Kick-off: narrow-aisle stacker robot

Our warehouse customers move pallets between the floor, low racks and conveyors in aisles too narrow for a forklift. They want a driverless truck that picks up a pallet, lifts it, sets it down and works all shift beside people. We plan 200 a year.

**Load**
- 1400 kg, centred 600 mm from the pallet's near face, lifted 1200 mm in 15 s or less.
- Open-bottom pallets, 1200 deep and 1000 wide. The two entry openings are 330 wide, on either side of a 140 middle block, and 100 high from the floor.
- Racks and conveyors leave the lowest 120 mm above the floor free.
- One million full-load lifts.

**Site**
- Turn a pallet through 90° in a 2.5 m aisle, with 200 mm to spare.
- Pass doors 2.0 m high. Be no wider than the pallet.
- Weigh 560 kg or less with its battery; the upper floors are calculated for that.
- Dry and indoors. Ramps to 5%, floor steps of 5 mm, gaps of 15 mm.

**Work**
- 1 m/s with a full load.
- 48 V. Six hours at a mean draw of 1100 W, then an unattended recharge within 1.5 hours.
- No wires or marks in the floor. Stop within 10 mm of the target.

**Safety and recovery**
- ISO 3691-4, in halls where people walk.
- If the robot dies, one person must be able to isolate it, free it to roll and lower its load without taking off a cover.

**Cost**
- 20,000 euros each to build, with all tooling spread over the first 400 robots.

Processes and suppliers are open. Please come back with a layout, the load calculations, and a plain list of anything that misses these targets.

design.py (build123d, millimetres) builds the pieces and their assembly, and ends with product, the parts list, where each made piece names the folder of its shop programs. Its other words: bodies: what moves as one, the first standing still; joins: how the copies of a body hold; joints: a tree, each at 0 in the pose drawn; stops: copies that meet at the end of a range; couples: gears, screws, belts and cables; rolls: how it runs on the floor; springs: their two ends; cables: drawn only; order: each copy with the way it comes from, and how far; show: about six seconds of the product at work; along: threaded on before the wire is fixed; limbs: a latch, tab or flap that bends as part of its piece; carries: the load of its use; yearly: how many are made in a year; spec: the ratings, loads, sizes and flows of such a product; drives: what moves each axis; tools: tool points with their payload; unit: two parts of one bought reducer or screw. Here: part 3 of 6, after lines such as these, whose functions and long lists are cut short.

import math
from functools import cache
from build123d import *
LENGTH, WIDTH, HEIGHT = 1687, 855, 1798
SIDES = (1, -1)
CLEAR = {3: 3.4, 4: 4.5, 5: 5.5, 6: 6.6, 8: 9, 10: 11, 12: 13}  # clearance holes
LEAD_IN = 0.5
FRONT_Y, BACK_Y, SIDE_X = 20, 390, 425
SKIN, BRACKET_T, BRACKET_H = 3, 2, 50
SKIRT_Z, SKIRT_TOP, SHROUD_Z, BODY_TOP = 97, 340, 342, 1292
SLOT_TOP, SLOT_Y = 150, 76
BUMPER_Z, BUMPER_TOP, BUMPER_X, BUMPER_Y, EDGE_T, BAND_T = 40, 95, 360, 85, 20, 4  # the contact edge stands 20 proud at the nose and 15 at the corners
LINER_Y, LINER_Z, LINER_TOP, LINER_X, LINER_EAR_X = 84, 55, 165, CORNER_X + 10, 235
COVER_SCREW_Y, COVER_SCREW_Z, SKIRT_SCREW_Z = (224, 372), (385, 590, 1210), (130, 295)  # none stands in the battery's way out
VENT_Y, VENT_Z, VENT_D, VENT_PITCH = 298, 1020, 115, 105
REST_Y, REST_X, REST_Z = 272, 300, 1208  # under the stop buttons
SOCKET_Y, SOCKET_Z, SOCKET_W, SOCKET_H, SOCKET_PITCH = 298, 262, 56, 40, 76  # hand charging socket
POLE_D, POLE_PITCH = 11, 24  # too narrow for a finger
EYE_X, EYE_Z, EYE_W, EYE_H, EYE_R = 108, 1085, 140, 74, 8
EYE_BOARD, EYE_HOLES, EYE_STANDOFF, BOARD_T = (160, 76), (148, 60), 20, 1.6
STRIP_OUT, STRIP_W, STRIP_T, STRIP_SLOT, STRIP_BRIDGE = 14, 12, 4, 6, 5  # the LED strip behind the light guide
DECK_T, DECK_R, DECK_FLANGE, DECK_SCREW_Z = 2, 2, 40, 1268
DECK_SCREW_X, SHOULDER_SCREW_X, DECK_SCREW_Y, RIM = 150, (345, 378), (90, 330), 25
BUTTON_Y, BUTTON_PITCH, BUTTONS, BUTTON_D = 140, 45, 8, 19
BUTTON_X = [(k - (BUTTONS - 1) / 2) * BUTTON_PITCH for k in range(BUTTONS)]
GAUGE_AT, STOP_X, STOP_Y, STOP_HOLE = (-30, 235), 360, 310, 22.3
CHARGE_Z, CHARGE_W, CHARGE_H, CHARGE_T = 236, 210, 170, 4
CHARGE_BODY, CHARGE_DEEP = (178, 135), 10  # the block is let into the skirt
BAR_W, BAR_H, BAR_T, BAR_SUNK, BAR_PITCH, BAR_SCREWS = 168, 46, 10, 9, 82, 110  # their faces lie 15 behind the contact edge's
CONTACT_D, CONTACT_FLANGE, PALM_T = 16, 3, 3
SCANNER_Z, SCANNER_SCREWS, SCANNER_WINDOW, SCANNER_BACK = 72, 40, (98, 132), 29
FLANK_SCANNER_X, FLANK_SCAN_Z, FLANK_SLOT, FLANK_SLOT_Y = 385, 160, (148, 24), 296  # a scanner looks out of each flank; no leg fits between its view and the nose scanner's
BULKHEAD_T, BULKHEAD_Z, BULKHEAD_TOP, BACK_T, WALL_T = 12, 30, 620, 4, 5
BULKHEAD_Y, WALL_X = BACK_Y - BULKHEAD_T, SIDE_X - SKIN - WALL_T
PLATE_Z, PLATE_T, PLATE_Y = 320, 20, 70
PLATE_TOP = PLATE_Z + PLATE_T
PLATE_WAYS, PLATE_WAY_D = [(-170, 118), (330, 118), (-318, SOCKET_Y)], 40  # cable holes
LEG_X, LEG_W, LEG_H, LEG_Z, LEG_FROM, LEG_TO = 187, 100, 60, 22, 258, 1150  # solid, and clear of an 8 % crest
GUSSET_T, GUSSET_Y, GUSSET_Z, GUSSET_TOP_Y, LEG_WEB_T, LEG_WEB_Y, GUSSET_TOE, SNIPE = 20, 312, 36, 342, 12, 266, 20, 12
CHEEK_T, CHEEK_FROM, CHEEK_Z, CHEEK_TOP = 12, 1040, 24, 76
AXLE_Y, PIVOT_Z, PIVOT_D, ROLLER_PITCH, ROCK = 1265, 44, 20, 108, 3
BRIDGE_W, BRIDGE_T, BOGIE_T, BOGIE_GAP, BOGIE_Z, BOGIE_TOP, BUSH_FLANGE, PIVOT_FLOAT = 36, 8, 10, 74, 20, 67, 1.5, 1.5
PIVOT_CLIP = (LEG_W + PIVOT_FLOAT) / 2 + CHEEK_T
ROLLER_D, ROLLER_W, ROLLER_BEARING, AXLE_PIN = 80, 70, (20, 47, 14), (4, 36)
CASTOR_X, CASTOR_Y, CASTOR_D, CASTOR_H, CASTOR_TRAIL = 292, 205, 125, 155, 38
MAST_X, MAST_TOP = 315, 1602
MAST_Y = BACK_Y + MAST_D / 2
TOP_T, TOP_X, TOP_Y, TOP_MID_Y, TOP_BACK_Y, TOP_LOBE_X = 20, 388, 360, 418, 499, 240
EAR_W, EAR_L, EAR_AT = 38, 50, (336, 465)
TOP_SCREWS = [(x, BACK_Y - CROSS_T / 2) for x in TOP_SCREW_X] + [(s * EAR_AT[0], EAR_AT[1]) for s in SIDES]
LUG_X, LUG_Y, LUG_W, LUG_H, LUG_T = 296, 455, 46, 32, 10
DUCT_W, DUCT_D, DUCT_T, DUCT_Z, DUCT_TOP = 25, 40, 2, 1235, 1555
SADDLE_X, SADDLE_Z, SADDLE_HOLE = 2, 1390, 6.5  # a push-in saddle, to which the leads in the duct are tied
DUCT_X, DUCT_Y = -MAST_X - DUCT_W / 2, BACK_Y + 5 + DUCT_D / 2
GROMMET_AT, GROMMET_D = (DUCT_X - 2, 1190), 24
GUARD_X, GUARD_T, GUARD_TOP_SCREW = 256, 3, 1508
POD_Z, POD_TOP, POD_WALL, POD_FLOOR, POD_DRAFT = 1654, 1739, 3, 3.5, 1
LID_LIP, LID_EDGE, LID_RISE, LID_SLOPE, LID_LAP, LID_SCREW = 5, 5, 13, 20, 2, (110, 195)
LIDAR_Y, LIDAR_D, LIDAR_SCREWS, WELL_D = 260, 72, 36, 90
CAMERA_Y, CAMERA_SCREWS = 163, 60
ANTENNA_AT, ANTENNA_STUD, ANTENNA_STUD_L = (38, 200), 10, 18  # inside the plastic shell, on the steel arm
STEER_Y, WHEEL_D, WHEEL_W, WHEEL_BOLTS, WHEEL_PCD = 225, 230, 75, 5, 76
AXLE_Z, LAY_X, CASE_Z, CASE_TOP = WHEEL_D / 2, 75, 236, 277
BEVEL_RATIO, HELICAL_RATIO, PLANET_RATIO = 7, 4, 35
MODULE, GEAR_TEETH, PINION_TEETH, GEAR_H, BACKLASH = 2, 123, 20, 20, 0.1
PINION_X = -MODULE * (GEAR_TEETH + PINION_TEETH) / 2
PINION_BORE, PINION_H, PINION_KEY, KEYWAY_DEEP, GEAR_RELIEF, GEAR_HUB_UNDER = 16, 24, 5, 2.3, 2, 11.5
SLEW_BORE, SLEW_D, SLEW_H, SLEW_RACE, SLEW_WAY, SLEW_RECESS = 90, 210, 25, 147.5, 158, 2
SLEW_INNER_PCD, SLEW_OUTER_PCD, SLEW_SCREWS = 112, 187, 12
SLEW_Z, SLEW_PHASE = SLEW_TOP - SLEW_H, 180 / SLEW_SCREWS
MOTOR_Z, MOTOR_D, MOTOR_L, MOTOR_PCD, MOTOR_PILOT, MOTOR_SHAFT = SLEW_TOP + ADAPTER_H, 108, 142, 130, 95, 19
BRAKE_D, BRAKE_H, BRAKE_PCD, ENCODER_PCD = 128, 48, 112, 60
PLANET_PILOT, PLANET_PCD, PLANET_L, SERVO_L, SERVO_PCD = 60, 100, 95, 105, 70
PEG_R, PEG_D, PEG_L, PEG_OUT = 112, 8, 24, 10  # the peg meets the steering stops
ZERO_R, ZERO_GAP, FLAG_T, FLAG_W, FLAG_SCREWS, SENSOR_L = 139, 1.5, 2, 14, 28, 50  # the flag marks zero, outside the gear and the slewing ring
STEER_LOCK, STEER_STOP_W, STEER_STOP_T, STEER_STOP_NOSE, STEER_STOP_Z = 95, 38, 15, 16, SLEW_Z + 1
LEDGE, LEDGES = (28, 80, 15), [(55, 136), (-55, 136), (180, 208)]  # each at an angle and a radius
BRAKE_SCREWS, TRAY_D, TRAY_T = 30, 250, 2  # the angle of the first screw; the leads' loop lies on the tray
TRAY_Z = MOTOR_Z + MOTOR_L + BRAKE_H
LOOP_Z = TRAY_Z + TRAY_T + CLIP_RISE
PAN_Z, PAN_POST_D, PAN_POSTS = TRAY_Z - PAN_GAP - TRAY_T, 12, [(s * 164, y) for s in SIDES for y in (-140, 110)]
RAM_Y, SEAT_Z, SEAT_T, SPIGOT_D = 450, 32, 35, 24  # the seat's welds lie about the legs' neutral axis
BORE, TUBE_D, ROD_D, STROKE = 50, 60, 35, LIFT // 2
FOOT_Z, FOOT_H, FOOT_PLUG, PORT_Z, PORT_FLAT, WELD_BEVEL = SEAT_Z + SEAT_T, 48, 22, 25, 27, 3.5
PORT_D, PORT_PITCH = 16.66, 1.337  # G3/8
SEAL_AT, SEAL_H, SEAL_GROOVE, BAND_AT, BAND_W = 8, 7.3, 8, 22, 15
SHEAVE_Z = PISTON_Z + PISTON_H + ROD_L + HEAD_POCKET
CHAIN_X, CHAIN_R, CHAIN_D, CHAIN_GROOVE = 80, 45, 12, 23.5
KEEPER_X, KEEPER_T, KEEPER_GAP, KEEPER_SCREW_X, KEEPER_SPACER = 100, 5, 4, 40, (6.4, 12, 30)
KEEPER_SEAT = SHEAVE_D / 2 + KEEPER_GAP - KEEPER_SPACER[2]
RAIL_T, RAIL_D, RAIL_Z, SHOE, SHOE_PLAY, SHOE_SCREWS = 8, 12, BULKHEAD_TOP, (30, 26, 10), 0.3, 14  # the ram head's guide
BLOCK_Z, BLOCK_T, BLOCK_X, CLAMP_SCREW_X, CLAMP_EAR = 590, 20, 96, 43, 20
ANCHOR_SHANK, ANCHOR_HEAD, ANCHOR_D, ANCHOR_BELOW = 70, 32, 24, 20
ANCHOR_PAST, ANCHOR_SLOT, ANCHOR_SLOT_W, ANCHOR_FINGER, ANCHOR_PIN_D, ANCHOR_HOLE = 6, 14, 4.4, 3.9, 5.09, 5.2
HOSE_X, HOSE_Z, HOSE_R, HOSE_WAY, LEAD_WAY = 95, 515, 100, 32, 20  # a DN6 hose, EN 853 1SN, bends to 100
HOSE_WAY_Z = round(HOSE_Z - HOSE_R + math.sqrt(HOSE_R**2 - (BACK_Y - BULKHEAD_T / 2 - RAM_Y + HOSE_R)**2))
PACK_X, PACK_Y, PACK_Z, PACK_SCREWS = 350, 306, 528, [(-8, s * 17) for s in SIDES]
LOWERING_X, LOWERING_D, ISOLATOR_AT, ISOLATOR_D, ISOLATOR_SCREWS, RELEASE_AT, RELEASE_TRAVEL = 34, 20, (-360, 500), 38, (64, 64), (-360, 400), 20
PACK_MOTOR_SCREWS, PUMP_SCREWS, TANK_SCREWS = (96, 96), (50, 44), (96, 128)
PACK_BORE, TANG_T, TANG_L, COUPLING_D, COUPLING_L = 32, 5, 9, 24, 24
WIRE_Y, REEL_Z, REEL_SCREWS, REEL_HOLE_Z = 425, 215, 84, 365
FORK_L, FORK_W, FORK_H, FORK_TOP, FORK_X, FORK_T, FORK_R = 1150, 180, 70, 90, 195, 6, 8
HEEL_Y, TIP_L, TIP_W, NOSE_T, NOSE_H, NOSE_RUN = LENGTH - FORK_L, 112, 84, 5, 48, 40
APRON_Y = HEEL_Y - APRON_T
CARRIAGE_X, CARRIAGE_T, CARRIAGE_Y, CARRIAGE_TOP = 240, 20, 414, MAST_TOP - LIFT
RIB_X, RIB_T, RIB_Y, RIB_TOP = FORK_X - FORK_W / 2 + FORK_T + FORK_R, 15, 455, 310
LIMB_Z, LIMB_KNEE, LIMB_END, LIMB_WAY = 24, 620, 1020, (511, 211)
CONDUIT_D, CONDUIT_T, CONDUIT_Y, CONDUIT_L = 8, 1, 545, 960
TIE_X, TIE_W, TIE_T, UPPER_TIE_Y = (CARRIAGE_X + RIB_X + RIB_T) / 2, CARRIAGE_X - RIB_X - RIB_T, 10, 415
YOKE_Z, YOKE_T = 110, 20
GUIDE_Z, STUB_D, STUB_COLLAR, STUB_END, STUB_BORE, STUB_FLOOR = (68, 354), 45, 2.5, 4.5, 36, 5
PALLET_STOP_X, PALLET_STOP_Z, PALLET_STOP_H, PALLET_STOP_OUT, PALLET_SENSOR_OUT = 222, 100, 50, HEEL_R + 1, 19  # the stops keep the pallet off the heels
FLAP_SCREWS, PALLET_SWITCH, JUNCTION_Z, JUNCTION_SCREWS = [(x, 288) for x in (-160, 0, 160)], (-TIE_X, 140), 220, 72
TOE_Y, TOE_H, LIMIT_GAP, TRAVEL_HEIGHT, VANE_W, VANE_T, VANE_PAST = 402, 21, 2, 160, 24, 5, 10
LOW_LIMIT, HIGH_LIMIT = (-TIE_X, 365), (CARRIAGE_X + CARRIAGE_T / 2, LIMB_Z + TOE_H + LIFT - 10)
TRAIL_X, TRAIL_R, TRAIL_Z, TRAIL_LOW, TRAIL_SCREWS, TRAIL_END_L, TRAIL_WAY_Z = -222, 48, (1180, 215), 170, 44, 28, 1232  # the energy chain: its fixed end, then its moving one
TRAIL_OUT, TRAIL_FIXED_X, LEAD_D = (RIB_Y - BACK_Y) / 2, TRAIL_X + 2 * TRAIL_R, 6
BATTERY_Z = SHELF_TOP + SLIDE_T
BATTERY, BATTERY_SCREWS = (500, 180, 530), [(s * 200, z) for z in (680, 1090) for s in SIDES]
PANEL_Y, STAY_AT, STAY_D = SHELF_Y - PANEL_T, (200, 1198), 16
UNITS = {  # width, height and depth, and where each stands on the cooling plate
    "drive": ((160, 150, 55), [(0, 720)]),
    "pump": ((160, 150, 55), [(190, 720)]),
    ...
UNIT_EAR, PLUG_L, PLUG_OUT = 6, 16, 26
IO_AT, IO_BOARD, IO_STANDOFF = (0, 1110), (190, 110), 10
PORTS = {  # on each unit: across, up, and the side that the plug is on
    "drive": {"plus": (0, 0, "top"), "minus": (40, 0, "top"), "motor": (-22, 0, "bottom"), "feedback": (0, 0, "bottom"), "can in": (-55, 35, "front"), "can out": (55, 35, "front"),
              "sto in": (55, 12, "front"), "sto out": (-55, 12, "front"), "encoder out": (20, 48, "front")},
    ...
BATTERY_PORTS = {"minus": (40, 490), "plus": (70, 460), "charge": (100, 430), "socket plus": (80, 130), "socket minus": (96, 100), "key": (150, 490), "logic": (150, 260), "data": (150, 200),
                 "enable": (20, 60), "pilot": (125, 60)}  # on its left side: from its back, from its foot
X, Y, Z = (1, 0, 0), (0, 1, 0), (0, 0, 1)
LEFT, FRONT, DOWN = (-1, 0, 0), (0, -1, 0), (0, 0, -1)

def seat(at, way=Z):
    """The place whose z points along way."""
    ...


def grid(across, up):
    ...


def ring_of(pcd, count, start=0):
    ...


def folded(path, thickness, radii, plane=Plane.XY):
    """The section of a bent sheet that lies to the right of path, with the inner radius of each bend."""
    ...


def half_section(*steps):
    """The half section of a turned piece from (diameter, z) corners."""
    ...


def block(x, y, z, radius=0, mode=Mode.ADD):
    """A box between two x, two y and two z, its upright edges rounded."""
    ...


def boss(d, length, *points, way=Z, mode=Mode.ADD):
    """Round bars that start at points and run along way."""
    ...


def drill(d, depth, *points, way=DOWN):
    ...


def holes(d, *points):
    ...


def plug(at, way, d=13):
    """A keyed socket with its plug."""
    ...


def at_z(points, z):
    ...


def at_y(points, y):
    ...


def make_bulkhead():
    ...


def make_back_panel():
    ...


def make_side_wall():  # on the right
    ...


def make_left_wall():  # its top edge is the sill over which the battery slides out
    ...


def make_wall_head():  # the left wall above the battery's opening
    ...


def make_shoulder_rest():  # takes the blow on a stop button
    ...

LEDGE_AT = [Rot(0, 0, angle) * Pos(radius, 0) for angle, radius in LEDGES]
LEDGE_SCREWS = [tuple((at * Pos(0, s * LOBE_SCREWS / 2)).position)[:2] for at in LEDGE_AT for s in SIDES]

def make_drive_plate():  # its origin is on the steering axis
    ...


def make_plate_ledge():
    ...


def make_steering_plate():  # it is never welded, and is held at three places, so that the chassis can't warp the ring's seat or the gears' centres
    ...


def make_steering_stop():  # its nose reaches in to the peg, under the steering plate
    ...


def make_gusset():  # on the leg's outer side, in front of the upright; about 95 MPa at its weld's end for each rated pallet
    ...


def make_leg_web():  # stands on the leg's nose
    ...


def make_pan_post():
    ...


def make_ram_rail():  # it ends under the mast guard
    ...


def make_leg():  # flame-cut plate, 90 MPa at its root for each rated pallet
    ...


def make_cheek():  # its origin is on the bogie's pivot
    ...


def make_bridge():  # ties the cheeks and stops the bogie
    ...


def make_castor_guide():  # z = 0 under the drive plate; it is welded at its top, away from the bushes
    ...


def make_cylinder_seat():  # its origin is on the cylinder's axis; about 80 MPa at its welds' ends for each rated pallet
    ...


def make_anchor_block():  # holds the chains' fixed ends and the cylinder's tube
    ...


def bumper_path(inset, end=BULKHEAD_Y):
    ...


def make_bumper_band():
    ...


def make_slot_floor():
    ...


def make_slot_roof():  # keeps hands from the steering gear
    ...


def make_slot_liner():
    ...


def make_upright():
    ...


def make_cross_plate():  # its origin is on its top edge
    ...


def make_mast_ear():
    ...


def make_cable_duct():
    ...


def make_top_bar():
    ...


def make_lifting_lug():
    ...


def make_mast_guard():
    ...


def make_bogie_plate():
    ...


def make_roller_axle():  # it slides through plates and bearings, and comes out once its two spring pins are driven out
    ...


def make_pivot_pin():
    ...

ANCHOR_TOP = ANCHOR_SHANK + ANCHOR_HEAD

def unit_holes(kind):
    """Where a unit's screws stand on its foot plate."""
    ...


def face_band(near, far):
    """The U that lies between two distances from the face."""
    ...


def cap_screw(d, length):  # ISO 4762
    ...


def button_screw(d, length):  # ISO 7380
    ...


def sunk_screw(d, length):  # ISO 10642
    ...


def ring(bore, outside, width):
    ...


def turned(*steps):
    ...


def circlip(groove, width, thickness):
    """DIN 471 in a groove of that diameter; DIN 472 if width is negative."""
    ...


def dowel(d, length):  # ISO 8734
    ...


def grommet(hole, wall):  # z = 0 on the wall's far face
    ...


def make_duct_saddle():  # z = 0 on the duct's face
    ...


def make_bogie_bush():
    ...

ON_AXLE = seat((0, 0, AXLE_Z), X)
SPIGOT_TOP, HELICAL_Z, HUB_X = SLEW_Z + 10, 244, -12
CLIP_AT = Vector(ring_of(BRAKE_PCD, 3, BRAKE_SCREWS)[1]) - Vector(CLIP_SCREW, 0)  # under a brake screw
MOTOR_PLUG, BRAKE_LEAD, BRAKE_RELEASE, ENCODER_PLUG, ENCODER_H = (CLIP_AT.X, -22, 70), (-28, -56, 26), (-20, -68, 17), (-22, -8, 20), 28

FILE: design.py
def make_gearbox_case():
    with BuildPart() as case:
        revolve(ON_AXLE * half_section((0, 4), (90, 4), (90, 45), (156, 45), (160, 47), (160, 98), (90, 112), (86, 122), (0, 122)), Axis((0, 0, AXLE_Z), X))
        boss(58, CASE_Z - AXLE_Z, (LAY_X, 0, AXLE_Z))
        with BuildSketch(Plane.XY.offset(CASE_Z)):
            with Locations((LAY_X / 2, 0)):
                SlotCenterToCenter(LAY_X, 136)
        extrude(amount=CASE_TOP - CASE_Z)
        boss(SLEW_BORE - 0.04, SPIGOT_TOP - CASE_TOP, (0, 0, CASE_TOP))
        revolve(ON_AXLE * half_section((0, 4), (62, 4), (62, 12), (55, 12), (55, 31), (48, 31), (48, 51), (148, 51), (148, 94), (48, 94), (48, 98), (55, 98), (55, 116), (0, 116)), Axis((0, 0, AXLE_Z), X), mode=Mode.SUBTRACT)
        drill(25.1, HELICAL_Z - 180, (LAY_X, 0, HELICAL_Z))
        drill(124, 19, (LAY_X, 0, HELICAL_Z - 2), way=Z)
        drill(36, 19, (0, 0, HELICAL_Z - 2), way=Z)
        drill(25.1, SPIGOT_TOP - HELICAL_Z, (0, 0, SPIGOT_TOP))
        drill(8, 14, *at_z(ring_of(SLEW_INNER_PCD, SLEW_SCREWS), CASE_TOP))
        boss(16, 6, (70, 0, AXLE_Z - 79), way=DOWN)  # drain plug
    return case.part


def make_wheel_shaft():  # with the crown wheel, drawn to its pitch cone
    cone = [(2 * r, LAY_X - r / BEVEL_RATIO - 0.3) for r in (70, 50)]
    with BuildPart() as shaft:
        revolve(half_section((0, HUB_X - 8), (49.9, HUB_X - 8), (49.9, HUB_X), (100, HUB_X), (100, 2), (40, 2), (40, 12), (36, 12), (36, 14), (30, 14), (30, 53), (140, 53), *cone, (100, 62), (44, 62), (44, 80), (30, 80), (30, 115), (0, 115)))
        drill(10, 2 - HUB_X, *at_z(ring_of(WHEEL_PCD, WHEEL_BOLTS), HUB_X), way=Z)
    return shaft.part


def make_lay_shaft():  # bevel pinion and helical wheel, drawn to their pitch faces
    wheel = 2 * LAY_X * HELICAL_RATIO / (HELICAL_RATIO + 1) - 0.3
    low, high = AXLE_Z + 50, AXLE_Z + 70
    return turned((0, low), (100 / BEVEL_RATIO, low), (140 / BEVEL_RATIO, high), (20, high + 3), (25, high + 3), (25, HELICAL_Z - 1.9), (40, HELICAL_Z - 1.9), (40, HELICAL_Z), (wheel, HELICAL_Z), (wheel, HELICAL_Z + 15), (40, HELICAL_Z + 15), (40, HELICAL_Z + 16.9), (0, HELICAL_Z + 16.9))


def make_input_pinion():
    d, top = 2 * LAY_X / (HELICAL_RATIO + 1) - 0.3, MOTOR_Z - 10
    with BuildPart() as pinion:
        revolve(half_section((0, HELICAL_Z - 1), (d, HELICAL_Z - 1), (d, HELICAL_Z + 16.9), (25, HELICAL_Z + 16.9), (25, SPIGOT_TOP + 0.1), (34, SPIGOT_TOP + 0.1), (34, top), (0, top)))
        drill(MOTOR_SHAFT + 0.02, 32, (0, 0, top))
        block((0, MOTOR_SHAFT / 2 + 2.8), (-3.01, 3.01), (top - 32, top), mode=Mode.SUBTRACT)
    return pinion.part


def make_taper_cone():
    return turned((30, 0), (47, 0), (49.9, 2), (44, 17), (30, 17))


def make_taper_cup():
    return turned((50.1, 2), (55, 2), (55, 17), (44.2, 17))


def make_lip_seal():
    return turned((38.8, 4), (44, 0), (62.3, 0), (62.3, 7), (59, 7), (59, 2), (45, 2), (44, 6), (40, 6))


def make_wheel_centre():
    half, rim = WHEEL_W / 2, WHEEL_D - 44
    with BuildPart() as centre:
        revolve(half_section((50, HUB_X - 10), (130, HUB_X - 10), (rim - 16, -half + 8), (rim - 12, -half), (rim, -half), (rim, half), (rim - 12, half), (rim - 18, HUB_X), (50, HUB_X)))
        drill(CLEAR[10], 10, *at_z(ring_of(WHEEL_PCD, WHEEL_BOLTS), HUB_X))
    return centre.part


def make_drive_tyre():
    half, rim = WHEEL_W / 2, WHEEL_D - 44
    return turned((rim, -half), (WHEEL_D - 12, -half), (WHEEL_D, 5 - half), (WHEEL_D, half - 5), (WHEEL_D - 12, half), (rim, half))


def make_slewing_outer_ring():
    race, mid = SLEW_RACE + 0.5, SLEW_H / 2
    with BuildPart() as outer:
        revolve(half_section((race, 0), (SLEW_D - 2, 0), (SLEW_D, 1), (SLEW_D, SLEW_H - LEAD_IN), (SLEW_D - 1, SLEW_H), (race, SLEW_H), (race, mid + 7), (race + 14, mid), (race, mid - 7)))
        drill(8, SLEW_H, *at_z(ring_of(SLEW_OUTER_PCD, SLEW_SCREWS, SLEW_PHASE), SLEW_H))
    return outer.part


def make_slewing_inner_ring():  # the row of crossed rollers is drawn as a ridge
    race, mid = SLEW_RACE - 0.5, SLEW_H / 2
    with BuildPart() as inner:
        revolve(half_section((SLEW_BORE, 0), (race, 0), (race, mid - 7), (SLEW_RACE, mid - 7), (SLEW_RACE + 14, mid), (SLEW_RACE, mid + 7), (race, mid + 7), (race, SLEW_H), (SLEW_BORE, SLEW_H)))
        drill(CLEAR[8], SLEW_H, *at_z(ring_of(SLEW_INNER_PCD, SLEW_SCREWS), SLEW_H))
    return inner.part


def make_traction_housing():  # z = 0 on its flange
    lobes, box = ring_of(BRAKE_PCD, 3, BRAKE_SCREWS), MOTOR_PLUG[2]
    with BuildPart() as housing:
        block((-56, 56), (-56, 56), (0, 12), 8)
        boss(MOTOR_PILOT - 0.04, 3.5, way=DOWN)
        boss(MOTOR_D, MOTOR_L)
        for z in range(24, MOTOR_L - 20, 12):  # cooling grooves
            revolve(half_section((MOTOR_D - 5, z), (MOTOR_D, z), (MOTOR_D, z + 5), (MOTOR_D - 5, z + 5)), mode=Mode.SUBTRACT)
        boss(16, 16, *at_z(lobes, MOTOR_L - 16))
        block((-86, -40), (-36, 36), (box - 40, box), 6)
        plug(MOTOR_PLUG, Z, 18)
        drill(98, MOTOR_L - 28, (0, 0, 14), way=Z)
        drill(20.1, MOTOR_L + 4, (0, 0, MOTOR_L))
        drill(CLEAR[8], 12, *at_z(ring_of(MOTOR_PCD, 4, 45), 12))
        drill(6, 16, *at_z(lobes, MOTOR_L))
    return housing.part


def make_traction_stator():
    return turned((66, 18), (90, 18), (92, 34), (98, 34), (98, MOTOR_L - 34), (92, MOTOR_L - 34), (90, MOTOR_L - 18), (66, MOTOR_L - 18), (61, MOTOR_L - 34), (61, 34))


def make_traction_rotor():
    top = MOTOR_L + BRAKE_H
    with BuildPart() as rotor:
        revolve(half_section((0, -40), (MOTOR_SHAFT, -40), (MOTOR_SHAFT, -4), (20, -4), (20, 14.1), (26, 14.1), (26, 34), (60, 34), (60, MOTOR_L - 34), (26, MOTOR_L - 34), (26, MOTOR_L - 14.1), (20, MOTOR_L - 14.1), (20, MOTOR_L),
                             (MOTOR_SHAFT, MOTOR_L), (MOTOR_SHAFT, MOTOR_L + 24), (10, MOTOR_L + 24), (10, top + 6), (0, top + 6)))
        for low in (-37, MOTOR_L + 1):  # keys, DIN 6885 6 x 6
            block((0, MOTOR_SHAFT / 2 + 2.5), (-3, 3), (low, low + 20))
    return rotor.part


def make_brake_body():  # its release lever lies in the housing that the Bowden cable enters
    screws = ring_of(BRAKE_PCD, 3, BRAKE_SCREWS)
    with BuildPart() as body:
        revolve(half_section((40, 9.2), (BRAKE_D, 9.2), (BRAKE_D, 15), (BRAKE_D - 4, 15), (BRAKE_D - 4, 16), (BRAKE_D, 16), (BRAKE_D, BRAKE_H - 1), (BRAKE_D - 2, BRAKE_H), (40, BRAKE_H)))
        boss(10, 10, *at_z(screws, 0))
        plug(BRAKE_LEAD, LEFT, 8)
        x, y, z = BRAKE_RELEASE
        block((x, -x), (y - 6, y + 14), (z - 7, z + 7), 3)
        boss(7, PLUG_L, BRAKE_RELEASE, way=LEFT)
        drill(CLEAR[6], BRAKE_H, *at_z(screws, BRAKE_H))
        drill(3, 8, *at_z(ring_of(ENCODER_PCD, 2, 90), BRAKE_H))
    return body.part


def make_brake_disc():
    with BuildPart() as disc:
        revolve(half_section((MOTOR_SHAFT + 0.02, 0.1), (96, 0.1), (96, 9.1), (34, 9.1), (34, 22), (MOTOR_SHAFT + 0.02, 22)))
        block((0, MOTOR_SHAFT / 2 + 2.8), (-3.01, 3.01), (0, 22), mode=Mode.SUBTRACT)
    return disc.part


def make_wheel_encoder():  # reads a magnet in the shaft's end
    with BuildPart() as encoder:
        revolve(half_section((14, 0), (70, 0), (70, 3), (50, 3), (48, ENCODER_H), (0, ENCODER_H), (0, 7.5), (14, 7.5)))
        plug(ENCODER_PLUG, LEFT, 9)
        drill(CLEAR[3], 3, *at_z(ring_of(ENCODER_PCD, 2, 90), 3))
    return encoder.part


PINION_Z = CASE_TOP - 2
SERVO_PLUGS = {"motor": (-27, 0, 50), "feedback": (0, -25, SERVO_L - 14)}


def make_planetary_case():  # z = 0 on the steering plate
    with BuildPart() as case:
        block((-45, 45), (-45, 45), (0, 10), 8)
        boss(PLANET_PILOT - 0.04, 6, way=DOWN)
        boss(78, PLANET_L)
        revolve(half_section((0, -6), (22.1, -6), (22.1, 16), (62, 16), (62, 62), (26.1, 62), (26.1, PLANET_L - 3), (50, PLANET_L - 3), (50, PLANET_L), (0, PLANET_L)), mode=Mode.SUBTRACT)
        drill(CLEAR[6], 10, *at_z(ring_of(PLANET_PCD, 4, 45), 10))
        drill(5, 12, *at_z(ring_of(SERVO_PCD, 4, 45), PLANET_L))
    return case.part


def make_planetary_output():  # shaft, carrier and planets
    low = PINION_Z - PLATE_TOP
    with BuildPart() as output:
        revolve(half_section((0, low + 0.5), (PINION_BORE - 0.02, low + 0.5), (PINION_BORE - 0.02, low + PINION_H), (22, low + PINION_H), (22, 16.1), (58, 16.1), (58, 28), (0, 28)))
        boss(23.6, 30, *at_z(ring_of(37, 3), 28))
        block((0, PINION_BORE / 2 + 2), (0.01 - PINION_KEY / 2, PINION_KEY / 2 - 0.01), (low + 2, low + PINION_H - 2))
        drill(6, 18, (0, 0, low), way=Z)
    return output.part


def make_planetary_sun():
    top = PLANET_L - 4
    with BuildPart() as sun:
        revolve(half_section((0, 28.2), (13, 28.2), (13, 60), (26, 60), (26, top), (14.02, top), (14.02, PLANET_L - 27), (0, PLANET_L - 27)))
        block((0, 9.3), (-2.51, 2.51), (PLANET_L - 27, top), mode=Mode.SUBTRACT)
    return sun.part

def make_steering_stator():
    with BuildPart() as stator:
        block((-30, 30), (-30, 30), (0, 8), 4)
        boss(49.96, 2.5, way=DOWN)
        revolve(half_section((0, 8), (58, 8), (58, SERVO_L - 26), (54, SERVO_L - 26), (54, SERVO_L - 3), (48, SERVO_L), (0, SERVO_L)))
        plug(SERVO_PLUGS["motor"], LEFT)
        plug(SERVO_PLUGS["feedback"], FRONT, 11)
        revolve(half_section((0, -3), (14.1, -3), (14.1, 12), (31, 12), (31, 70), (8.1, 70), (8.1, 86), (0, 86)), mode=Mode.SUBTRACT)
        drill(CLEAR[5], 8, *at_z(ring_of(SERVO_PCD, 4, 45), 8))
    return stator.part


def make_steering_rotor():
    with BuildPart() as rotor:
        revolve(half_section((0, -27), (14, -27), (14, 12.1), (30, 12.1), (30, 69.9), (8, 69.9), (8, 85), (0, 85)))
        block((0, 9), (-2.5, 2.5), (-25, -7))  # key, DIN 6885 5 x 5
    return rotor.part


# ---- Hydraulics as bought

PACK_BACK = BULKHEAD_Y - PACK_Y
VALVES = [(-26, -PACK_BACK, 0), (24, -PACK_BACK, 0)]
VALVE_PLUG, PUMP_PLUG, PACK_PORT, FERRULE_L = (VALVES[0][0], -PACK_BACK - 54, 0), (0, -76, 155), (-58, RAM_Y - 2 * HOSE_R - 2 - PACK_Y, HOSE_Z - PACK_Z), 40


def make_pack_manifold():
    with BuildPart() as manifold:
        block((-58, 58), (-PACK_BACK, PACK_BACK), (-30, 30), 4)
        boss(22, 10, *VALVES, way=FRONT)  # load-holding and lowering valves, with their coils
        boss(38, 44, *[(x, y - 10, z) for x, y, z in VALVES], way=FRONT)
        plug(VALVE_PLUG, FRONT)
        boss(22, FERRULE_L, PACK_PORT, way=LEFT)  # G3/8 port with the hose's ferrule
        boss(18, 22, (-58, 20, HOSE_Z - PACK_Z), way=LEFT)  # relief valve
        boss(12, BULKHEAD_T + 8, (LOWERING_X, PACK_BACK, 0), way=Y)  # hand lowering screw with its knob, drawn fast
        boss(LOWERING_D, 16, (LOWERING_X, PACK_BACK + BULKHEAD_T + 8, 0), way=Y)
        drill(10, 20, *at_y(PACK_SCREWS, PACK_BACK), way=FRONT)
        drill(PACK_BORE, 60, (0, 0, 30))
        drill(6, 14, *at_z(grid(*PACK_MOTOR_SCREWS), 30))
        drill(6, 18, *at_z(grid(*PUMP_SCREWS)[::3], -30), way=Z)
        drill(CLEAR[5], 60, *at_z(grid(*TANK_SCREWS), 30))
    return manifold.part


def make_pack_pump():
    with BuildPart() as pump:
        block((-35, 35), (-32, 32), (-95, -30), 14)
        boss(14, 45, (0, 0, -95), way=DOWN)
        boss(44, 24, (0, 0, -140), way=DOWN)  # strainer
        boss(PACK_BORE - 0.04, 5, (0, 0, -30))
        revolve(half_section((0, -85), (12.1, -85), (12.1, -70), (30.1, -70), (30.1, -55), (12.1, -55), (12.1, -25), (0, -25)), mode=Mode.SUBTRACT)
        drill(CLEAR[6], 65, *at_z(grid(*PUMP_SCREWS)[::3], -30))
    return pump.part


def make_pump_shaft():  # with its gear, drawn without teeth and mate
    shoulder = -COUPLING_L / 2 - 0.1
    with BuildPart() as shaft:
        revolve(half_section((0, -84), (12, -84), (12, -69.9), (30, -69.9), (30, -55.1), (12, -55.1), (12, shoulder), (0, shoulder)))
        boss(12, TANG_L, (0, 0, shoulder))
        for s in SIDES:
            block(sorted((s * TANG_T / 2, s * 12)), (-12, 12), (shoulder, 0), mode=Mode.SUBTRACT)
    return shaft.part


def make_pump_coupling():  # crossed slots for the two tangs
    half, slot = COUPLING_L / 2, TANG_T / 2 + 0.03
    with BuildPart() as coupling:
        boss(COUPLING_D, COUPLING_L, (0, 0, -half))
        block((-slot, slot), (-COUPLING_D, COUPLING_D), (-half, TANG_L - half), mode=Mode.SUBTRACT)
        block((-COUPLING_D, COUPLING_D), (-slot, slot), (half - TANG_L, half), mode=Mode.SUBTRACT)
    return coupling.part


def make_pack_tank():  # the ram takes 1.2 l of its 2.6, which leaves the strainer 25 under the oil
    with BuildPart() as tank:
        block((-140, 58), (2 - PACK_BACK, PACK_BACK - 2), (-174, -30), 16)
        block((-137, 55), (5 - PACK_BACK, PACK_BACK - 5), (-171, -33), 13, Mode.SUBTRACT)
        block((-45, 45), (-45, 45), (-33, -30), 13, Mode.SUBTRACT)
        boss(26, 30, (-100, 3 - PACK_BACK, -60), way=FRONT)
        boss(34, 40, (-100, -PACK_BACK - 24, -74))  # filler with breather cap
        boss(12, 20, *at_z(grid(*TANK_SCREWS), -30), way=DOWN)
        drill(5, 14, *at_z(grid(*TANK_SCREWS), -30))
    return tank.part


def make_pack_motor():
    with BuildPart() as motor:
        revolve(half_section((0, 25), (PACK_BORE - 0.04, 25), (PACK_BORE - 0.04, 30), (114, 30), (114, 220), (110, 220), (110, 244), (96, 252), (0, 252)))
        block((-58, 58), (-58, 58), (30, 40), 10)
        drill(CLEAR[6], 10, *at_z(grid(*PACK_MOTOR_SCREWS), 40))
        block((-28, 28), (-76, -40), (130, 180), 5)
        plug(PUMP_PLUG, FRONT, 20)
        revolve(half_section((0, 25), (17.1, 25), (17.1, 70), (61, 70), (61, 200), (17.1, 200), (17.1, 236), (0, 236)), mode=Mode.SUBTRACT)
    return motor.part


def make_pack_rotor():
    shoulder = COUPLING_L / 2 + 0.1
    with BuildPart() as rotor:
        revolve(half_section((0, shoulder - TANG_L), (17, shoulder - TANG_L), (17, 70.1), (60, 70.1), (60, 199.9), (17, 199.9), (17, 235), (0, 235)))
        for s in SIDES:
            block((-17, 17), sorted((s * TANG_T / 2, s * 17)), (0, shoulder), mode=Mode.SUBTRACT)
    return rotor.part


def make_burst_valve():  # z = 0 on the port's face
    up = HOSE_X - PORT_FLAT
    with BuildPart() as valve:
        boss(PORT_D, 10, way=DOWN)
        boss(24, 8)
        block((-11, 11), (-11, 11), (8, up + 11), 3)
        boss(22, FERRULE_L + 15, (0, 0, up), way=Y)  # elbow and the hose's ferrule
    return valve.part


def make_piston_seal():  # a U-cup with its lips spread, its heel on z = 0
    r, w, h, spread = BORE / 2 - 5, 5, SEAL_H, 0.45
    middle = r + w / 2
    with BuildPart() as seal:
        with BuildSketch(Plane.XZ) as section:
            Polygon((middle, 0.55 * h), (middle - 0.2 * w, h), (r + 0.12 * w, h), (r - spread, 0.82 * h), (r + 0.05 * w, 0.4 * h), (r + 0.02 * w, 0.06 * h), (r + 0.07 * w, 0),
                    (r + 0.93 * w, 0), (r + 0.98 * w, 0.06 * h), (r + 0.95 * w, 0.4 * h), (r + w + spread, 0.82 * h), (r + 0.88 * w, h), (middle + 0.2 * w, h), align=None)
            fillet(section.vertices().sort_by_distance((middle, 0.55 * h))[0], 0.1 * w)
        revolve(axis=Axis.Z)
    return seal.part


def make_wiper():
    return turned((ROD_D + 2, 0), (ROD_D + 8, 0), (ROD_D + 8, 4.8), (ROD_D + 4.5, 4.8), (ROD_D + 1.5, 7), (ROD_D, 7), (ROD_D, 5.5), (ROD_D + 2, 3))


# ---- Sensors and controls as bought


def sensor(d):  # its face is on z = 0 and looks along z
    return turned((0, 0), (d, 0), (d, -SENSOR_L), (9, -SENSOR_L), (8, -SENSOR_L - 8), (0, -SENSOR_L - 8))


REEL_HALF, REEL_PLUG = 33, 13


def make_height_encoder():  # y = 0 on the bulkhead
    out = WIRE_Y - BACK_Y
    with BuildPart() as reel:
        block((-REEL_SCREWS / 2 - 8, REEL_SCREWS / 2 + 8), (0, 4), (-12, 12))
        block((-30, 30), (0, 58), (-REEL_HALF, REEL_HALF), 6)
        boss(10, 10, (0, out, REEL_HALF))
        plug((0, REEL_PLUG, REEL_HALF), Z)
        drill(CLEAR[5], 4, *[(s * REEL_SCREWS / 2, 0, 0) for s in SIDES], way=Y)
    return reel.part


def make_wire_eye():
    return turned((0, -8), (5, -8), (5, 0), (10, 0), (10, 6), (4, 14), (0, 14))


JUNCTION_HALF = 34
JUNCTION_PORTS = {name: ((s * JUNCTION_HALF, LIMB_WAY[0] - APRON_Y, z), (s, 0, 0)) for name, s, z in (("trunk", -1, -18), ("pallet", -1, 0), ("left fork", -1, 18), ("right fork", 1, 18))}


def make_junction_box():  # y = 0 on the apron
    with BuildPart() as box:
        block((-JUNCTION_HALF, JUNCTION_HALF), (-30, 0), (-28, 28), 3)
        block((-8, 8), (-4, 0), (-JUNCTION_SCREWS / 2 - 6, JUNCTION_SCREWS / 2 + 6))
        for at, way in JUNCTION_PORTS.values():
            plug(at, way, 10)
        drill(CLEAR[4], 4, *[(0, 0, s * JUNCTION_SCREWS / 2) for s in SIDES], way=FRONT)
    return box.part


SCANNER_Y, SCANNER_PLUGS = LINER_Y - SCANNER_BACK, [(-30, y, SCANNER_Z) for y in (-11, 9)]


def make_scanner_body():
    with BuildPart() as body:
        block((-30, 30), (-27, SCANNER_BACK), (LINER_Z - 3, SCANNER_WINDOW[0]), 5)
        for at in SCANNER_PLUGS:
            plug(at, LEFT)
        drill(5, 10, *[(s * SCANNER_SCREWS / 2, SCANNER_BACK, SCANNER_Z) for s in SIDES], way=FRONT)
    return body.part


def make_scanner_window():
    low, high = SCANNER_WINDOW
    return turned((0, low), (52, low), (56, high), (0, high))


def make_scanner_cap():
    low = SCANNER_WINDOW[1]
    return turned((0, low), (57, low), (57, low + 7), (52, low + 10), (0, low + 10))


LIDAR_Z, LIDAR_WINDOW = POD_Z + POD_FLOOR, (POD_TOP + LID_EDGE, HEIGHT - 8)


def make_lidar_body():
    with BuildPart() as body:
        boss(LIDAR_D, LIDAR_WINDOW[0] - LIDAR_Z)
        plug((0, 0, 0), DOWN)
        drill(5, 10, *at_z(grid(LIDAR_SCREWS, LIDAR_SCREWS), 0), way=Z)
    return body.part


def make_lidar_window():
    high = LIDAR_WINDOW[1] - LIDAR_WINDOW[0]
    return turned((0, 0), (60, 0), (64, high), (0, high))


def make_lidar_cap():
    high = HEIGHT - LIDAR_WINDOW[1]
    return turned((0, 0), (76, 0), (78, 2), (78, high - 3), (72, high), (0, high))


CAMERA_H, CAMERA_PLUG = 24, (-36, 12.5, -15)


def make_camera():  # z = 0 on its top face
    with BuildPart() as camera:
        with BuildSketch(Plane.XZ):
            with Locations((0, -CAMERA_H / 2)):
                RectangleRounded(90, CAMERA_H, 8)
        extrude(amount=12.5, both=True)
        drill(13, 1.5, *[(x, -12.5, -CAMERA_H / 2) for x in (-28, 0, 28)], way=Y)
        plug(CAMERA_PLUG, Y, 10)
        drill(4, 10, *[(s * CAMERA_SCREWS / 2, 0, 0) for s in SIDES])
    return camera.part


EDGE_GLAND = 12


def make_contact_edge():
    height = BUMPER_TOP - BUMPER_Z
    with BuildPart() as edge:
        extrude(folded(bumper_path(0, BULKHEAD_Y - 2), EDGE_T, [6 + BAND_T] * 4), amount=height)
        boss(8, EDGE_GLAND, (PLATE_WAYS[0][0], EDGE_T, SCANNER_Z - BUMPER_Z), way=Y)
    return edge.part


STOP_DEEP, BUTTON_DEEP = 47, 30


def make_stop_body():
    return turned((0, -STOP_DEEP), (18, -STOP_DEEP), (21, 4 - STOP_DEEP), (21, -13), (22, -13), (22, 0), (29.5, 0), (29.5, 10), (27.5, 11), (18.3, 11), (18.3, 5), (0, 5))


def make_stop_head():
    return turned((0, 10), (18, 10), (18, 20), (37, 20), (40, 22), (40, 31), (37, 36), (29, 39), (0, 39))


def make_button():
    return turned((0, 1.8), (15, 1.8), (16, 3), (21, 3), (23, 1.5), (23, 0), (BUTTON_D, 0), (BUTTON_D, 6 - BUTTON_DEEP), (15, 6 - BUTTON_DEEP), (15, -BUTTON_DEEP), (0, -BUTTON_DEEP))


def make_key_switch():
    return turned((0, -8), (14.2, -8), (14.2, 6), (23, 6), (26, 3), (26, 0), (BUTTON_D, 0), (BUTTON_D, 6 - BUTTON_DEEP), (15, 6 - BUTTON_DEEP), (15, -BUTTON_DEEP), (0, -BUTTON_DEEP))


def make_key_barrel():
    with BuildPart() as barrel:
        boss(14, 14, (0, 0, -7.9))
        block((-1, 1), (-4.5, 4.5), (0, 7), mode=Mode.SUBTRACT)
    return barrel.part


ISOLATOR_PORTS = {"in": ((15, -27, -32), FRONT), "out": ((-15, -27, -32), FRONT), "contact": ((-15, 12, -56), DOWN)}
RELEASE_L = 50


def make_isolator_body():  # z = 0 on the bulkhead's inner face, and y points down
    with BuildPart() as body:
        block((-39, 39), (-39, 39), (-4, 0), 6)
        block((-27, 27), (-27, 27), (-56, -4), 10)
        boss(ISOLATOR_D, BULKHEAD_T + 4)
        for name, (at, way) in ISOLATOR_PORTS.items():
            plug(at, way, 9 if name == "contact" else 18)
        drill(14.2, 20, (0, 0, BULKHEAD_T + 4))
        drill(20.2, 4.2, (0, 0, BULKHEAD_T - 11.8))
        drill(CLEAR[5], 4, *at_z(grid(*ISOLATOR_SCREWS)[1:3], 0))
    return body.part


def make_isolator_knob():
    face = BULKHEAD_T + 4.1
    with BuildPart() as knob:
        boss(14, 20, (0, 0, face - 20))
        boss(20, 4, (0, 0, face - 20))  # this collar keeps it in
        boss(ISOLATOR_D - 2, 6, (0, 0, face))
        block((-5, 5), (2 - ISOLATOR_D / 2, ISOLATOR_D / 2 - 2), (face + 6, face + 26), 4)
    return knob.part


def make_release_sleeve():  # z = 0 on the bulkhead's back
    return turned((0, -RELEASE_L), (8, -RELEASE_L), (8, 6 - RELEASE_L), (12, 6 - RELEASE_L), (12, 0), (20, 0), (20, 4), (12, 18), (6.2, 18), (6.2, -22), (0, -22))


def make_release_handle():
    with BuildPart() as handle:
        boss(6, 48, (0, 0, -21.9))
        boss(12, 12, (0, 0, 18.1))
        boss(14, 70, (0, -35, 34), way=Y)
    return handle.part


def make_gauge():
    with BuildPart() as gauge:
        block((-48, 48), (-22, 22), (0, 5), 6)
        block((-41, 41), (-15, 15), (4.4, 5), 2, Mode.SUBTRACT)
        boss(BUTTON_D, BUTTON_DEEP, way=DOWN)
    return gauge.part


def make_guide_lamp():
    with BuildPart() as strip:
        extrude(Plane.XZ * face_band(STRIP_OUT - STRIP_W / 2, STRIP_OUT + STRIP_W / 2), amount=-STRIP_T)
    return strip.part


def make_antenna():
    return turned((0, -ANTENNA_STUD_L), (ANTENNA_STUD, -ANTENNA_STUD_L), (ANTENNA_STUD, 0), (46, 0), (46, 8), (36, 15), (0, 15))


# ---- Electrics as bought


def port(kind, name):
    """Where a unit's socket stands, and the way that it faces."""
    (_, h, depth), (x, y, side) = UNITS[kind][0], PORTS[kind][name]
    body = h / 2 - 2 * UNIT_EAR
    return {"front": ((x, y, depth), Z), "top": ((x, body, PLUG_OUT), Y), "bottom": ((x, -body, PLUG_OUT), FRONT)}[side]


@cache
def cabinet_unit(kind):
    """A housing on a foot plate, with its sockets."""
    w, h, depth = UNITS[kind][0]
    body = h / 2 - 2 * UNIT_EAR
    with BuildPart() as unit:
        block((-w / 2, w / 2), (-h / 2, h / 2), (0, 4), 4)
        block((2 - w / 2, w / 2 - 2), (-body, body), (4, depth), 5)
        if kind in ("drive", "pump", "servo", "converter", "computer"):  # cooling ribs
            for x in range(-int(w / 2) + 14, int(w / 2) - 14, 10):
                block((x, x + 5), (-12, 12) if kind == "computer" else (8 - body, 0), (depth - 5, depth), mode=Mode.SUBTRACT)
        if kind == "fuses":
            for x in (-50, 0, 50):
                block((x - 18, x + 18), (-10, 10), (depth, depth + 6), 3)
        for name, (_, _, side) in PORTS[kind].items():
            plug(*port(kind, name), 11 if side == "front" else 17 if name == "motor" else 14)
        drill(CLEAR[4], 4, *at_z(unit_holes(kind), 4))
    return unit.part


def make_battery():  # its origin is at the middle of its lower back edge
    w, depth, h = BATTERY
    with BuildPart() as battery:
        block((-w / 2, w / 2), (-depth, 0), (0, h), 8)
        block((12 - w / 2, w / 2 - 12), (12 - depth, -12), (h - 3, h), 6, Mode.SUBTRACT)
        for s in SIDES:  # lifting handles
            block((s * 150 - 50, s * 150 + 50), (-depth / 2 - 6, 6 - depth / 2), (h - 3, h + 24))
            block((s * 150 - 40, s * 150 + 40), (-depth / 2 - 6, 6 - depth / 2), (h - 3, h + 15), mode=Mode.SUBTRACT)
        block((-w / 2 - 34, -w / 2), (-depth / 2 - 55, 55 - depth / 2), (324, 336))  # it is drawn out by this handle
        block((-w / 2 - 25, -w / 2), (-depth / 2 - 45, 45 - depth / 2), (324, 336), mode=Mode.SUBTRACT)
        for name, (y, z) in BATTERY_PORTS.items():
            plug((-w / 2, -y, z), LEFT, 12 if name in ("key", "logic", "data", "enable", "pilot") else 22)
        drill(8, 18, *[(x, 0, z - BATTERY_Z) for x, z in BATTERY_SCREWS], way=FRONT)
    return battery.part


LUG_OUT, LUG_RISE, SOCKET_DEEP, SPEAKER_DEEP, FAN_H = 42, 12, 22, 42, 25
SOCKET_PLUGS = {"plus": (8, -4, -SOCKET_DEEP), "minus": (-8, -4, -SOCKET_DEEP), "pilot": (-10, 12, -SOCKET_DEEP), "interlock": (10, 12, -SOCKET_DEEP)}


def make_cable_lug():  # its barrel points along -x
    with BuildPart() as lug:
        block((-20, 9), (-9, 9), (0, PALM_T), 4)
        block((-20, -16), (-7, 7), (0, LUG_RISE))
        boss(12, LUG_OUT - 16, (-LUG_OUT, 0, LUG_RISE), way=X)
        drill(8.4, PALM_T, way=Z)
    return lug.part


def make_charging_socket():  # z = 0 on the side wall's inner face
    with BuildPart() as socket:
        block((-SOCKET_PITCH / 2 - 8, SOCKET_PITCH / 2 + 8), (-28, 28), (-8, 0), 6)
        block((-SOCKET_W / 2, SOCKET_W / 2), (-SOCKET_H / 2, SOCKET_H / 2), (-SOCKET_DEEP, WALL_T), 4)
        drill(POLE_D, 22, *[(s * POLE_PITCH / 2, 0, WALL_T) for s in SIDES])
        drill(5, 12, *[(*SOCKET_PLUGS[name][:2], WALL_T) for name in ("pilot", "interlock")])
        for name, at in SOCKET_PLUGS.items():
            plug(at, DOWN, 12 if name in ("plus", "minus") else 6)
        drill(4, 8, *[(s * SOCKET_PITCH / 2, 0, 0) for s in SIDES])
    return socket.part


def make_socket_cap():  # z = 0 on the socket's face; it plugs the poles
    with BuildPart() as cap:
        block((-SOCKET_W / 2, SOCKET_W / 2), (-SOCKET_H / 2, SOCKET_H / 2), (0, SKIN), 4)
        block((-SOCKET_W / 2 - 5, SOCKET_W / 2 + 5), (-SOCKET_H / 2 - 5, SOCKET_H / 2 + 5), (SKIN, SKIN + 2), 8)
        boss(POLE_D + 0.2, 8, *[(s * POLE_PITCH / 2, 0, 0) for s in SIDES], way=DOWN)
    return cap.part


def make_fan_frame():
    with BuildPart() as frame:
        for z in (0, FAN_H - 4):
            block((-60, 60), (-60, 60), (z, z + 4), 6)
        boss(120, FAN_H)
        boss(9, FAN_H, *at_z(grid(VENT_PITCH, VENT_PITCH), 0))
        drill(VENT_D, FAN_H, way=Z)
        boss(42, 3)
        block((-59, 59), (-2, 2), (0, 3))
        block((-2, 2), (-59, 59), (0, 3))
        boss(3, 18)
        drill(CLEAR[4], FAN_H, *at_z(grid(VENT_PITCH, VENT_PITCH), FAN_H))
    return frame.part


def make_fan_guard():
    with BuildPart() as guard:
        with BuildSketch():
            RectangleRounded(120, 120, 6)
            for radius in range(56, 16, -8):
                Circle(radius, mode=Mode.SUBTRACT)
                Circle(radius - 6)
            for turn in (0, 90):
                Rectangle(VENT_D, 4, rotation=turn)
            holes(CLEAR[4], *grid(VENT_PITCH, VENT_PITCH))
        extrude(amount=1)
    return guard.part


def make_fan_rotor():
    with BuildPart() as rotor:
        boss(42, 20, (0, 0, 3.2))
        with Locations(*[Rot(0, 0, 360 * k / 7) * Pos(37, 0, 13.5) * Rot(35, 0, 0) for k in range(7)]):
            Box(36, 24, 1.5)
        drill(3.1, 15, (0, 0, 3.2), way=Z)
    return rotor.part


def make_speaker():
    with BuildPart() as speaker:
        block((-60, 60), (-60, 60), (0, 4), 6)
        revolve(half_section((0, 4), (108, 4), (64, 28), (64, SPEAKER_DEEP), (0, SPEAKER_DEEP)))
        revolve(half_section((0, 0), (102, 0), (30, 20), (0, 14)), mode=Mode.SUBTRACT)
        plug((0, 0, SPEAKER_DEEP), Z, 10)
        drill(CLEAR[4], 4, *at_z(grid(VENT_PITCH, VENT_PITCH), 4))
    return speaker.part


# ---- Where the pieces stand

UNIT, RAM, POD = Pos(0, STEER_Y, 0), Pos(0, RAM_Y, 0), Pos(0, LIDAR_Y, POD_Z)
PLANET, PACK = Pos(PINION_X, STEER_Y, PLATE_TOP), Pos(PACK_X, PACK_Y, PACK_Z)
BRAKE_Z, PLATE_FACE = MOTOR_Z + MOTOR_L, FRONT_Y + SKIN
PAIRS = [(s, t) for s in SIDES for t in SIDES]
CASTORS = [Pos(s * CASTOR_X, CASTOR_Y, CASTOR_H) for s in SIDES]
ROLLER_AT = [(s * LEG_X, AXLE_Y + t * ROLLER_PITCH / 2, ROLLER_D / 2) for s, t in PAIRS]
ROLLER_ENDS = [seat(at, (s, 0, 0)) for at in ROLLER_AT for s in SIDES]
PIVOT_ENDS = [seat((s * LEG_X, AXLE_Y, PIVOT_Z), (t, 0, 0)) for s, t in PAIRS]
HEAD_ENDS = [seat((0, RAM_Y, SHEAVE_Z), (s, 0, 0)) for s in SIDES]
STUB_AT = [(s * (CARRIAGE_X + CARRIAGE_T), MAST_Y, z) for s in SIDES for z in GUIDE_Z]
STUBS = [seat(at, X) * Rot(0, 0, 180) if at[0] > 0 else seat(at, LEFT) for at in STUB_AT]  # each holder's screw lies under its stub's axis
ANCHOR_AT = [(s * CHAIN_X, y, z) for y, z in ((RAM_Y - CHAIN_R, BLOCK_Z), (RAM_Y + CHAIN_R, YOKE_Z)) for s in SIDES]
ANCHOR_PINS = [Pos(at) * seat((-ANCHOR_D / 2, 0, ANCHOR_TOP - ANCHOR_PAST - ANCHOR_BELOW), X) for at in ANCHOR_AT]
KEEPER_SEATS = [(s * KEEPER_SCREW_X, RAM_Y, SHEAVE_Z + KEEPER_SEAT) for s in SIDES]
CONDUIT_X = RIB_X - CONDUIT_D / 2
TIP_Z = FORK_TOP - FORK_T - NOSE_H / 2
GEAR_FACE = CASE_TOP + GEAR_H - GEAR_RELIEF
ZERO_SENSOR = seat((ZERO_R, STEER_Y, GEAR_FACE + FLAG_T + ZERO_GAP), DOWN)
LIMIT_SENSORS = [seat((x, y - LIMIT_GAP, z), Y) for (x, z), y in ((LOW_LIMIT, UPPER_TIE_Y - VANE_T), (HIGH_LIMIT, TOE_Y))]
LEAD_CLIPS = [Location(Plane((0, BULKHEAD_Y, LOOP_Z), x_dir=Z, z_dir=FRONT)), UNIT * Pos(CLIP_AT.X, CLIP_AT.Y, TRAY_Z + TRAY_T) * Rot(0, 0, 180)]
TRAIL_ENDS = [seat((TRAIL_FIXED_X, BACK_Y, TRAIL_Z[0]), Y), seat((TRAIL_X, RIB_Y, TRAIL_Z[1]), FRONT)]
ANTENNA = Pos(*ANTENNA_AT, LIDAR_Z)
COVER_SCREWS = [[seat((s * SIDE_X, y, z), (s, 0, 0)) for s in SIDES for z in COVER_SCREW_Z] for y in COVER_SCREW_Y]
PALLET_SENSOR = seat((PALLET_SWITCH[0], HEEL_Y + PALLET_SENSOR_OUT, PALLET_SWITCH[1]), Y)
SCANNERS = [Pos(0, SCANNER_Y, 0), *[Pos(s * FLANK_SCANNER_X, BULKHEAD_Y - SCANNER_BACK, FLANK_SCAN_Z) * Rot(0, 0 if s > 0 else 180, 0) * Pos(0, 0, -sum(SCANNER_WINDOW) / 2) for s in SIDES]]
ISOLATOR, RELEASE = seat(*at_y([ISOLATOR_AT], BULKHEAD_Y), Y), seat(*at_y([RELEASE_AT], BACK_Y), Y)
BATTERY_PLACE, LEFT_WALL = Pos(0, BACK_Y - BACK_T, BATTERY_Z), Pos(-WALL_X - WALL_T / 2, 0, 0)
TIP_SENSORS = [seat((s * FORK_X, LENGTH - 1, TIP_Z), Y) for s in SIDES]
FAN, SPEAKER = [seat((s * WALL_X, VENT_Y, VENT_Z), (-s, 0, 0)) for s in SIDES]
SOCKET, CHARGER = seat((-WALL_X, SOCKET_Y, SOCKET_Z), LEFT), seat((0, FRONT_Y, CHARGE_Z), FRONT)
BAR_BACKS = [CHARGER * seat(at, DOWN) for at in at_z(grid(BAR_SCREWS, BAR_PITCH), -CHARGE_DEEP - CONTACT_FLANGE)]
LUGS = BAR_BACKS[1::2]
STOPS = [Pos(s * STOP_X, STOP_Y, BODY_TOP) for s in SIDES]
CONTROLS = [Pos(x, y, BODY_TOP) for x, y in [*[(x, BUTTON_Y) for x in BUTTON_X], GAUGE_AT]]
CABINET = {kind: [seat((x, PANEL_Y, z), FRONT) for x, z in places] for kind, (_, places) in UNITS.items()}
IO_PLACE = seat((IO_AT[0], PANEL_Y - IO_STANDOFF, IO_AT[1]), FRONT)
EYE_PLACES = [seat((s * EYE_X, PLATE_FACE + EYE_STANDOFF + BOARD_T, EYE_Z), FRONT) for s in SIDES]
EYE_SCREWS = [(s * EYE_X + a, EYE_Z + b) for s in SIDES for a, b in grid(*EYE_HOLES)]
FLANGE_Y = BACK_Y - BACK_T - DECK_T


def up(z):
    return Pos(0, 0, z)


def row(piece, points, way=Z, on=Location()):
    """Copies of a piece at points, with their z along way."""
    return [on * seat(point, way) * piece for point in points]


def facing(side):
    return Rot(0, 0, 0 if side > 0 else 180)


if __name__ == "__main__":
    assembly = Compound(children=[
        Pos(0, BULKHEAD_Y, 0) * make_bulkhead(),  # Bulkhead-1
        Pos(0, BACK_Y - BACK_T, 0) * make_back_panel(),  # Back panel-1
        Pos(WALL_X + WALL_T / 2, 0, 0) * make_side_wall(),  # Side wall-1
        LEFT_WALL * make_left_wall(),  # Left wall-1
        LEFT_WALL * make_wall_head(),  # Wall head-1
        *[Pos(0, REST_Y, 0) * facing(s) * make_shoulder_rest() for s in SIDES],  # Shoulder rest
        UNIT * up(PLATE_Z) * make_drive_plate(),  # Drive plate-1
        *[UNIT * at * up(PLATE_Z - LEDGE[2]) * make_plate_ledge() for at in LEDGE_AT],  # Plate ledge
        UNIT * up(PLATE_Z) * make_steering_plate(),  # Steering plate-1
        *row(cap_screw(10, 35), at_z(LEDGE_SCREWS, PLATE_TOP), on=UNIT),  # Ledge screw
        *[UNIT * Rot(0, 0, s * STEER_LOCK) * Pos(SLEW_D / 2 + 2, s * (PEG_D + STEER_STOP_T) / 2, STEER_STOP_Z) * make_steering_stop() for s in SIDES],  # Steering stop
        *[Pos(s * (LEG_X + (LEG_W + GUSSET_T) / 2), 0, 0) * make_gusset() for s in SIDES],  # Gusset
        *[Pos(s * LEG_X, 0, 0) * make_leg_web() for s in SIDES],  # Leg web
        *row(make_pan_post(), at_z(PAN_POSTS, PLATE_TOP), on=UNIT),  # Pan post
        Pos(0, BACK_Y + RAIL_D / 2, RAIL_Z) * make_ram_rail(),  # Ram rail-1
        *[Pos(s * LEG_X, 0, LEG_Z) * make_leg() for s in SIDES],  # Leg
        *[Pos(s * LEG_X + t * (LEG_W + CHEEK_T) / 2, AXLE_Y, PIVOT_Z) * make_cheek() for s, t in PAIRS],  # Cheek
        *[Pos(s * LEG_X, AXLE_Y, CHEEK_TOP - BRIDGE_T) * make_bridge() for s in SIDES],  # Bridge
        *[Pos(s * CASTOR_X, CASTOR_Y, PLATE_Z) * make_castor_guide() for s in SIDES],  # Castor guide
        RAM * up(SEAT_Z) * make_cylinder_seat(),  # Cylinder seat-1
        RAM * up(BLOCK_Z) * make_anchor_block(),  # Anchor block-1
        up(BUMPER_Z) * make_bumper_band(),  # Bumper band-1
        up(BUMPER_TOP - BAND_T) * make_slot_floor(),  # Slot floor-1
        Pos(0, LINER_Y, 0) * make_slot_liner(),  # Slot liner-1

        up(SLOT_TOP) * make_slot_roof(),  # Slot roof-1
        *[Pos(s * MAST_X, MAST_Y, BULKHEAD_Z) * Rot(0, 0, s * 90) * make_upright() for s in SIDES],  # Upright
        Pos(0, BACK_Y, MAST_TOP) * make_cross_plate(),  # Cross plate-1
        *[Pos(s * MAST_X, EAR_AT[1], MAST_TOP - TOP_T) * facing(s) * make_mast_ear() for s in SIDES],  # Mast ear
        Pos(DUCT_X, DUCT_Y, DUCT_Z) * make_cable_duct(),  # Cable duct-1
        seat((DUCT_X + SADDLE_X, DUCT_Y - DUCT_D / 2, SADDLE_Z), FRONT) * make_duct_saddle(),  # Duct saddle-1
        *row(grommet(GROMMET_D, BACK_T), at_y([GROMMET_AT, (TRAIL_FIXED_X, TRAIL_WAY_Z)], BACK_Y), FRONT),  # Grommet
        *row(grommet(LEAD_WAY, BULKHEAD_T), at_y([(TIE_X, REEL_HOLE_Z)], BACK_Y), FRONT),  # Lead grommet
        *row(grommet(HOSE_WAY, BULKHEAD_T), at_y([(HOSE_X, HOSE_WAY_Z)], BACK_Y), FRONT),  # Hose grommet
        *row(grommet(PLATE_WAY_D, PLATE_T), at_z(PLATE_WAYS, PLATE_Z)),  # Plate grommet
        up(MAST_TOP) * make_top_bar(),  # Top bar-1
        *[Pos(s * LUG_X, LUG_Y, MAST_TOP + TOP_T) * make_lifting_lug() for s in SIDES],  # Lifting lug
        *row(sunk_screw(8, 35), at_z(TOP_SCREWS, MAST_TOP + TOP_T)),  # Top bar screw
        Pos(0, BACK_Y, 0) * make_mast_guard(),  # Mast guard-1
        *row(button_screw(5, 12), [(s * DECK_SCREW_X, BACK_Y + GUARD_T, z) for z in (DECK_SCREW_Z, GUARD_TOP_SCREW) for s in SIDES], Y),  # Guard screw

        *[Pos(s * LEG_X + t * (BOGIE_GAP + BOGIE_T) / 2, AXLE_Y, PIVOT_Z) * make_bogie_plate() for s, t in PAIRS],  # Bogie plate
        *[end * up(BOGIE_GAP / 2 + BOGIE_T) * make_bogie_bush() for end in PIVOT_ENDS],  # Bogie bush
        *[end * up(BOGIE_GAP / 2 + BOGIE_T + BUSH_FLANGE) * ring(20.1, 28, 1) for end in PIVOT_ENDS],  # Bogie shim
        *[end * make_pivot_pin() for end in PIVOT_ENDS[::2]],  # Pivot pin
        *[end * up(PIVOT_CLIP + 0.05) * circlip(19, 2.6, 1.2) for end in PIVOT_ENDS],  # Pivot circlip
        *row(make_roller_axle(), ROLLER_AT, X),  # Roller axle
        *row(dowel(*AXLE_PIN), [(x + s * (BOGIE_GAP + BOGIE_T) / 2, y, z - AXLE_PIN[1] / 2) for x, y, z in ROLLER_AT for s in SIDES]),  # Axle pin
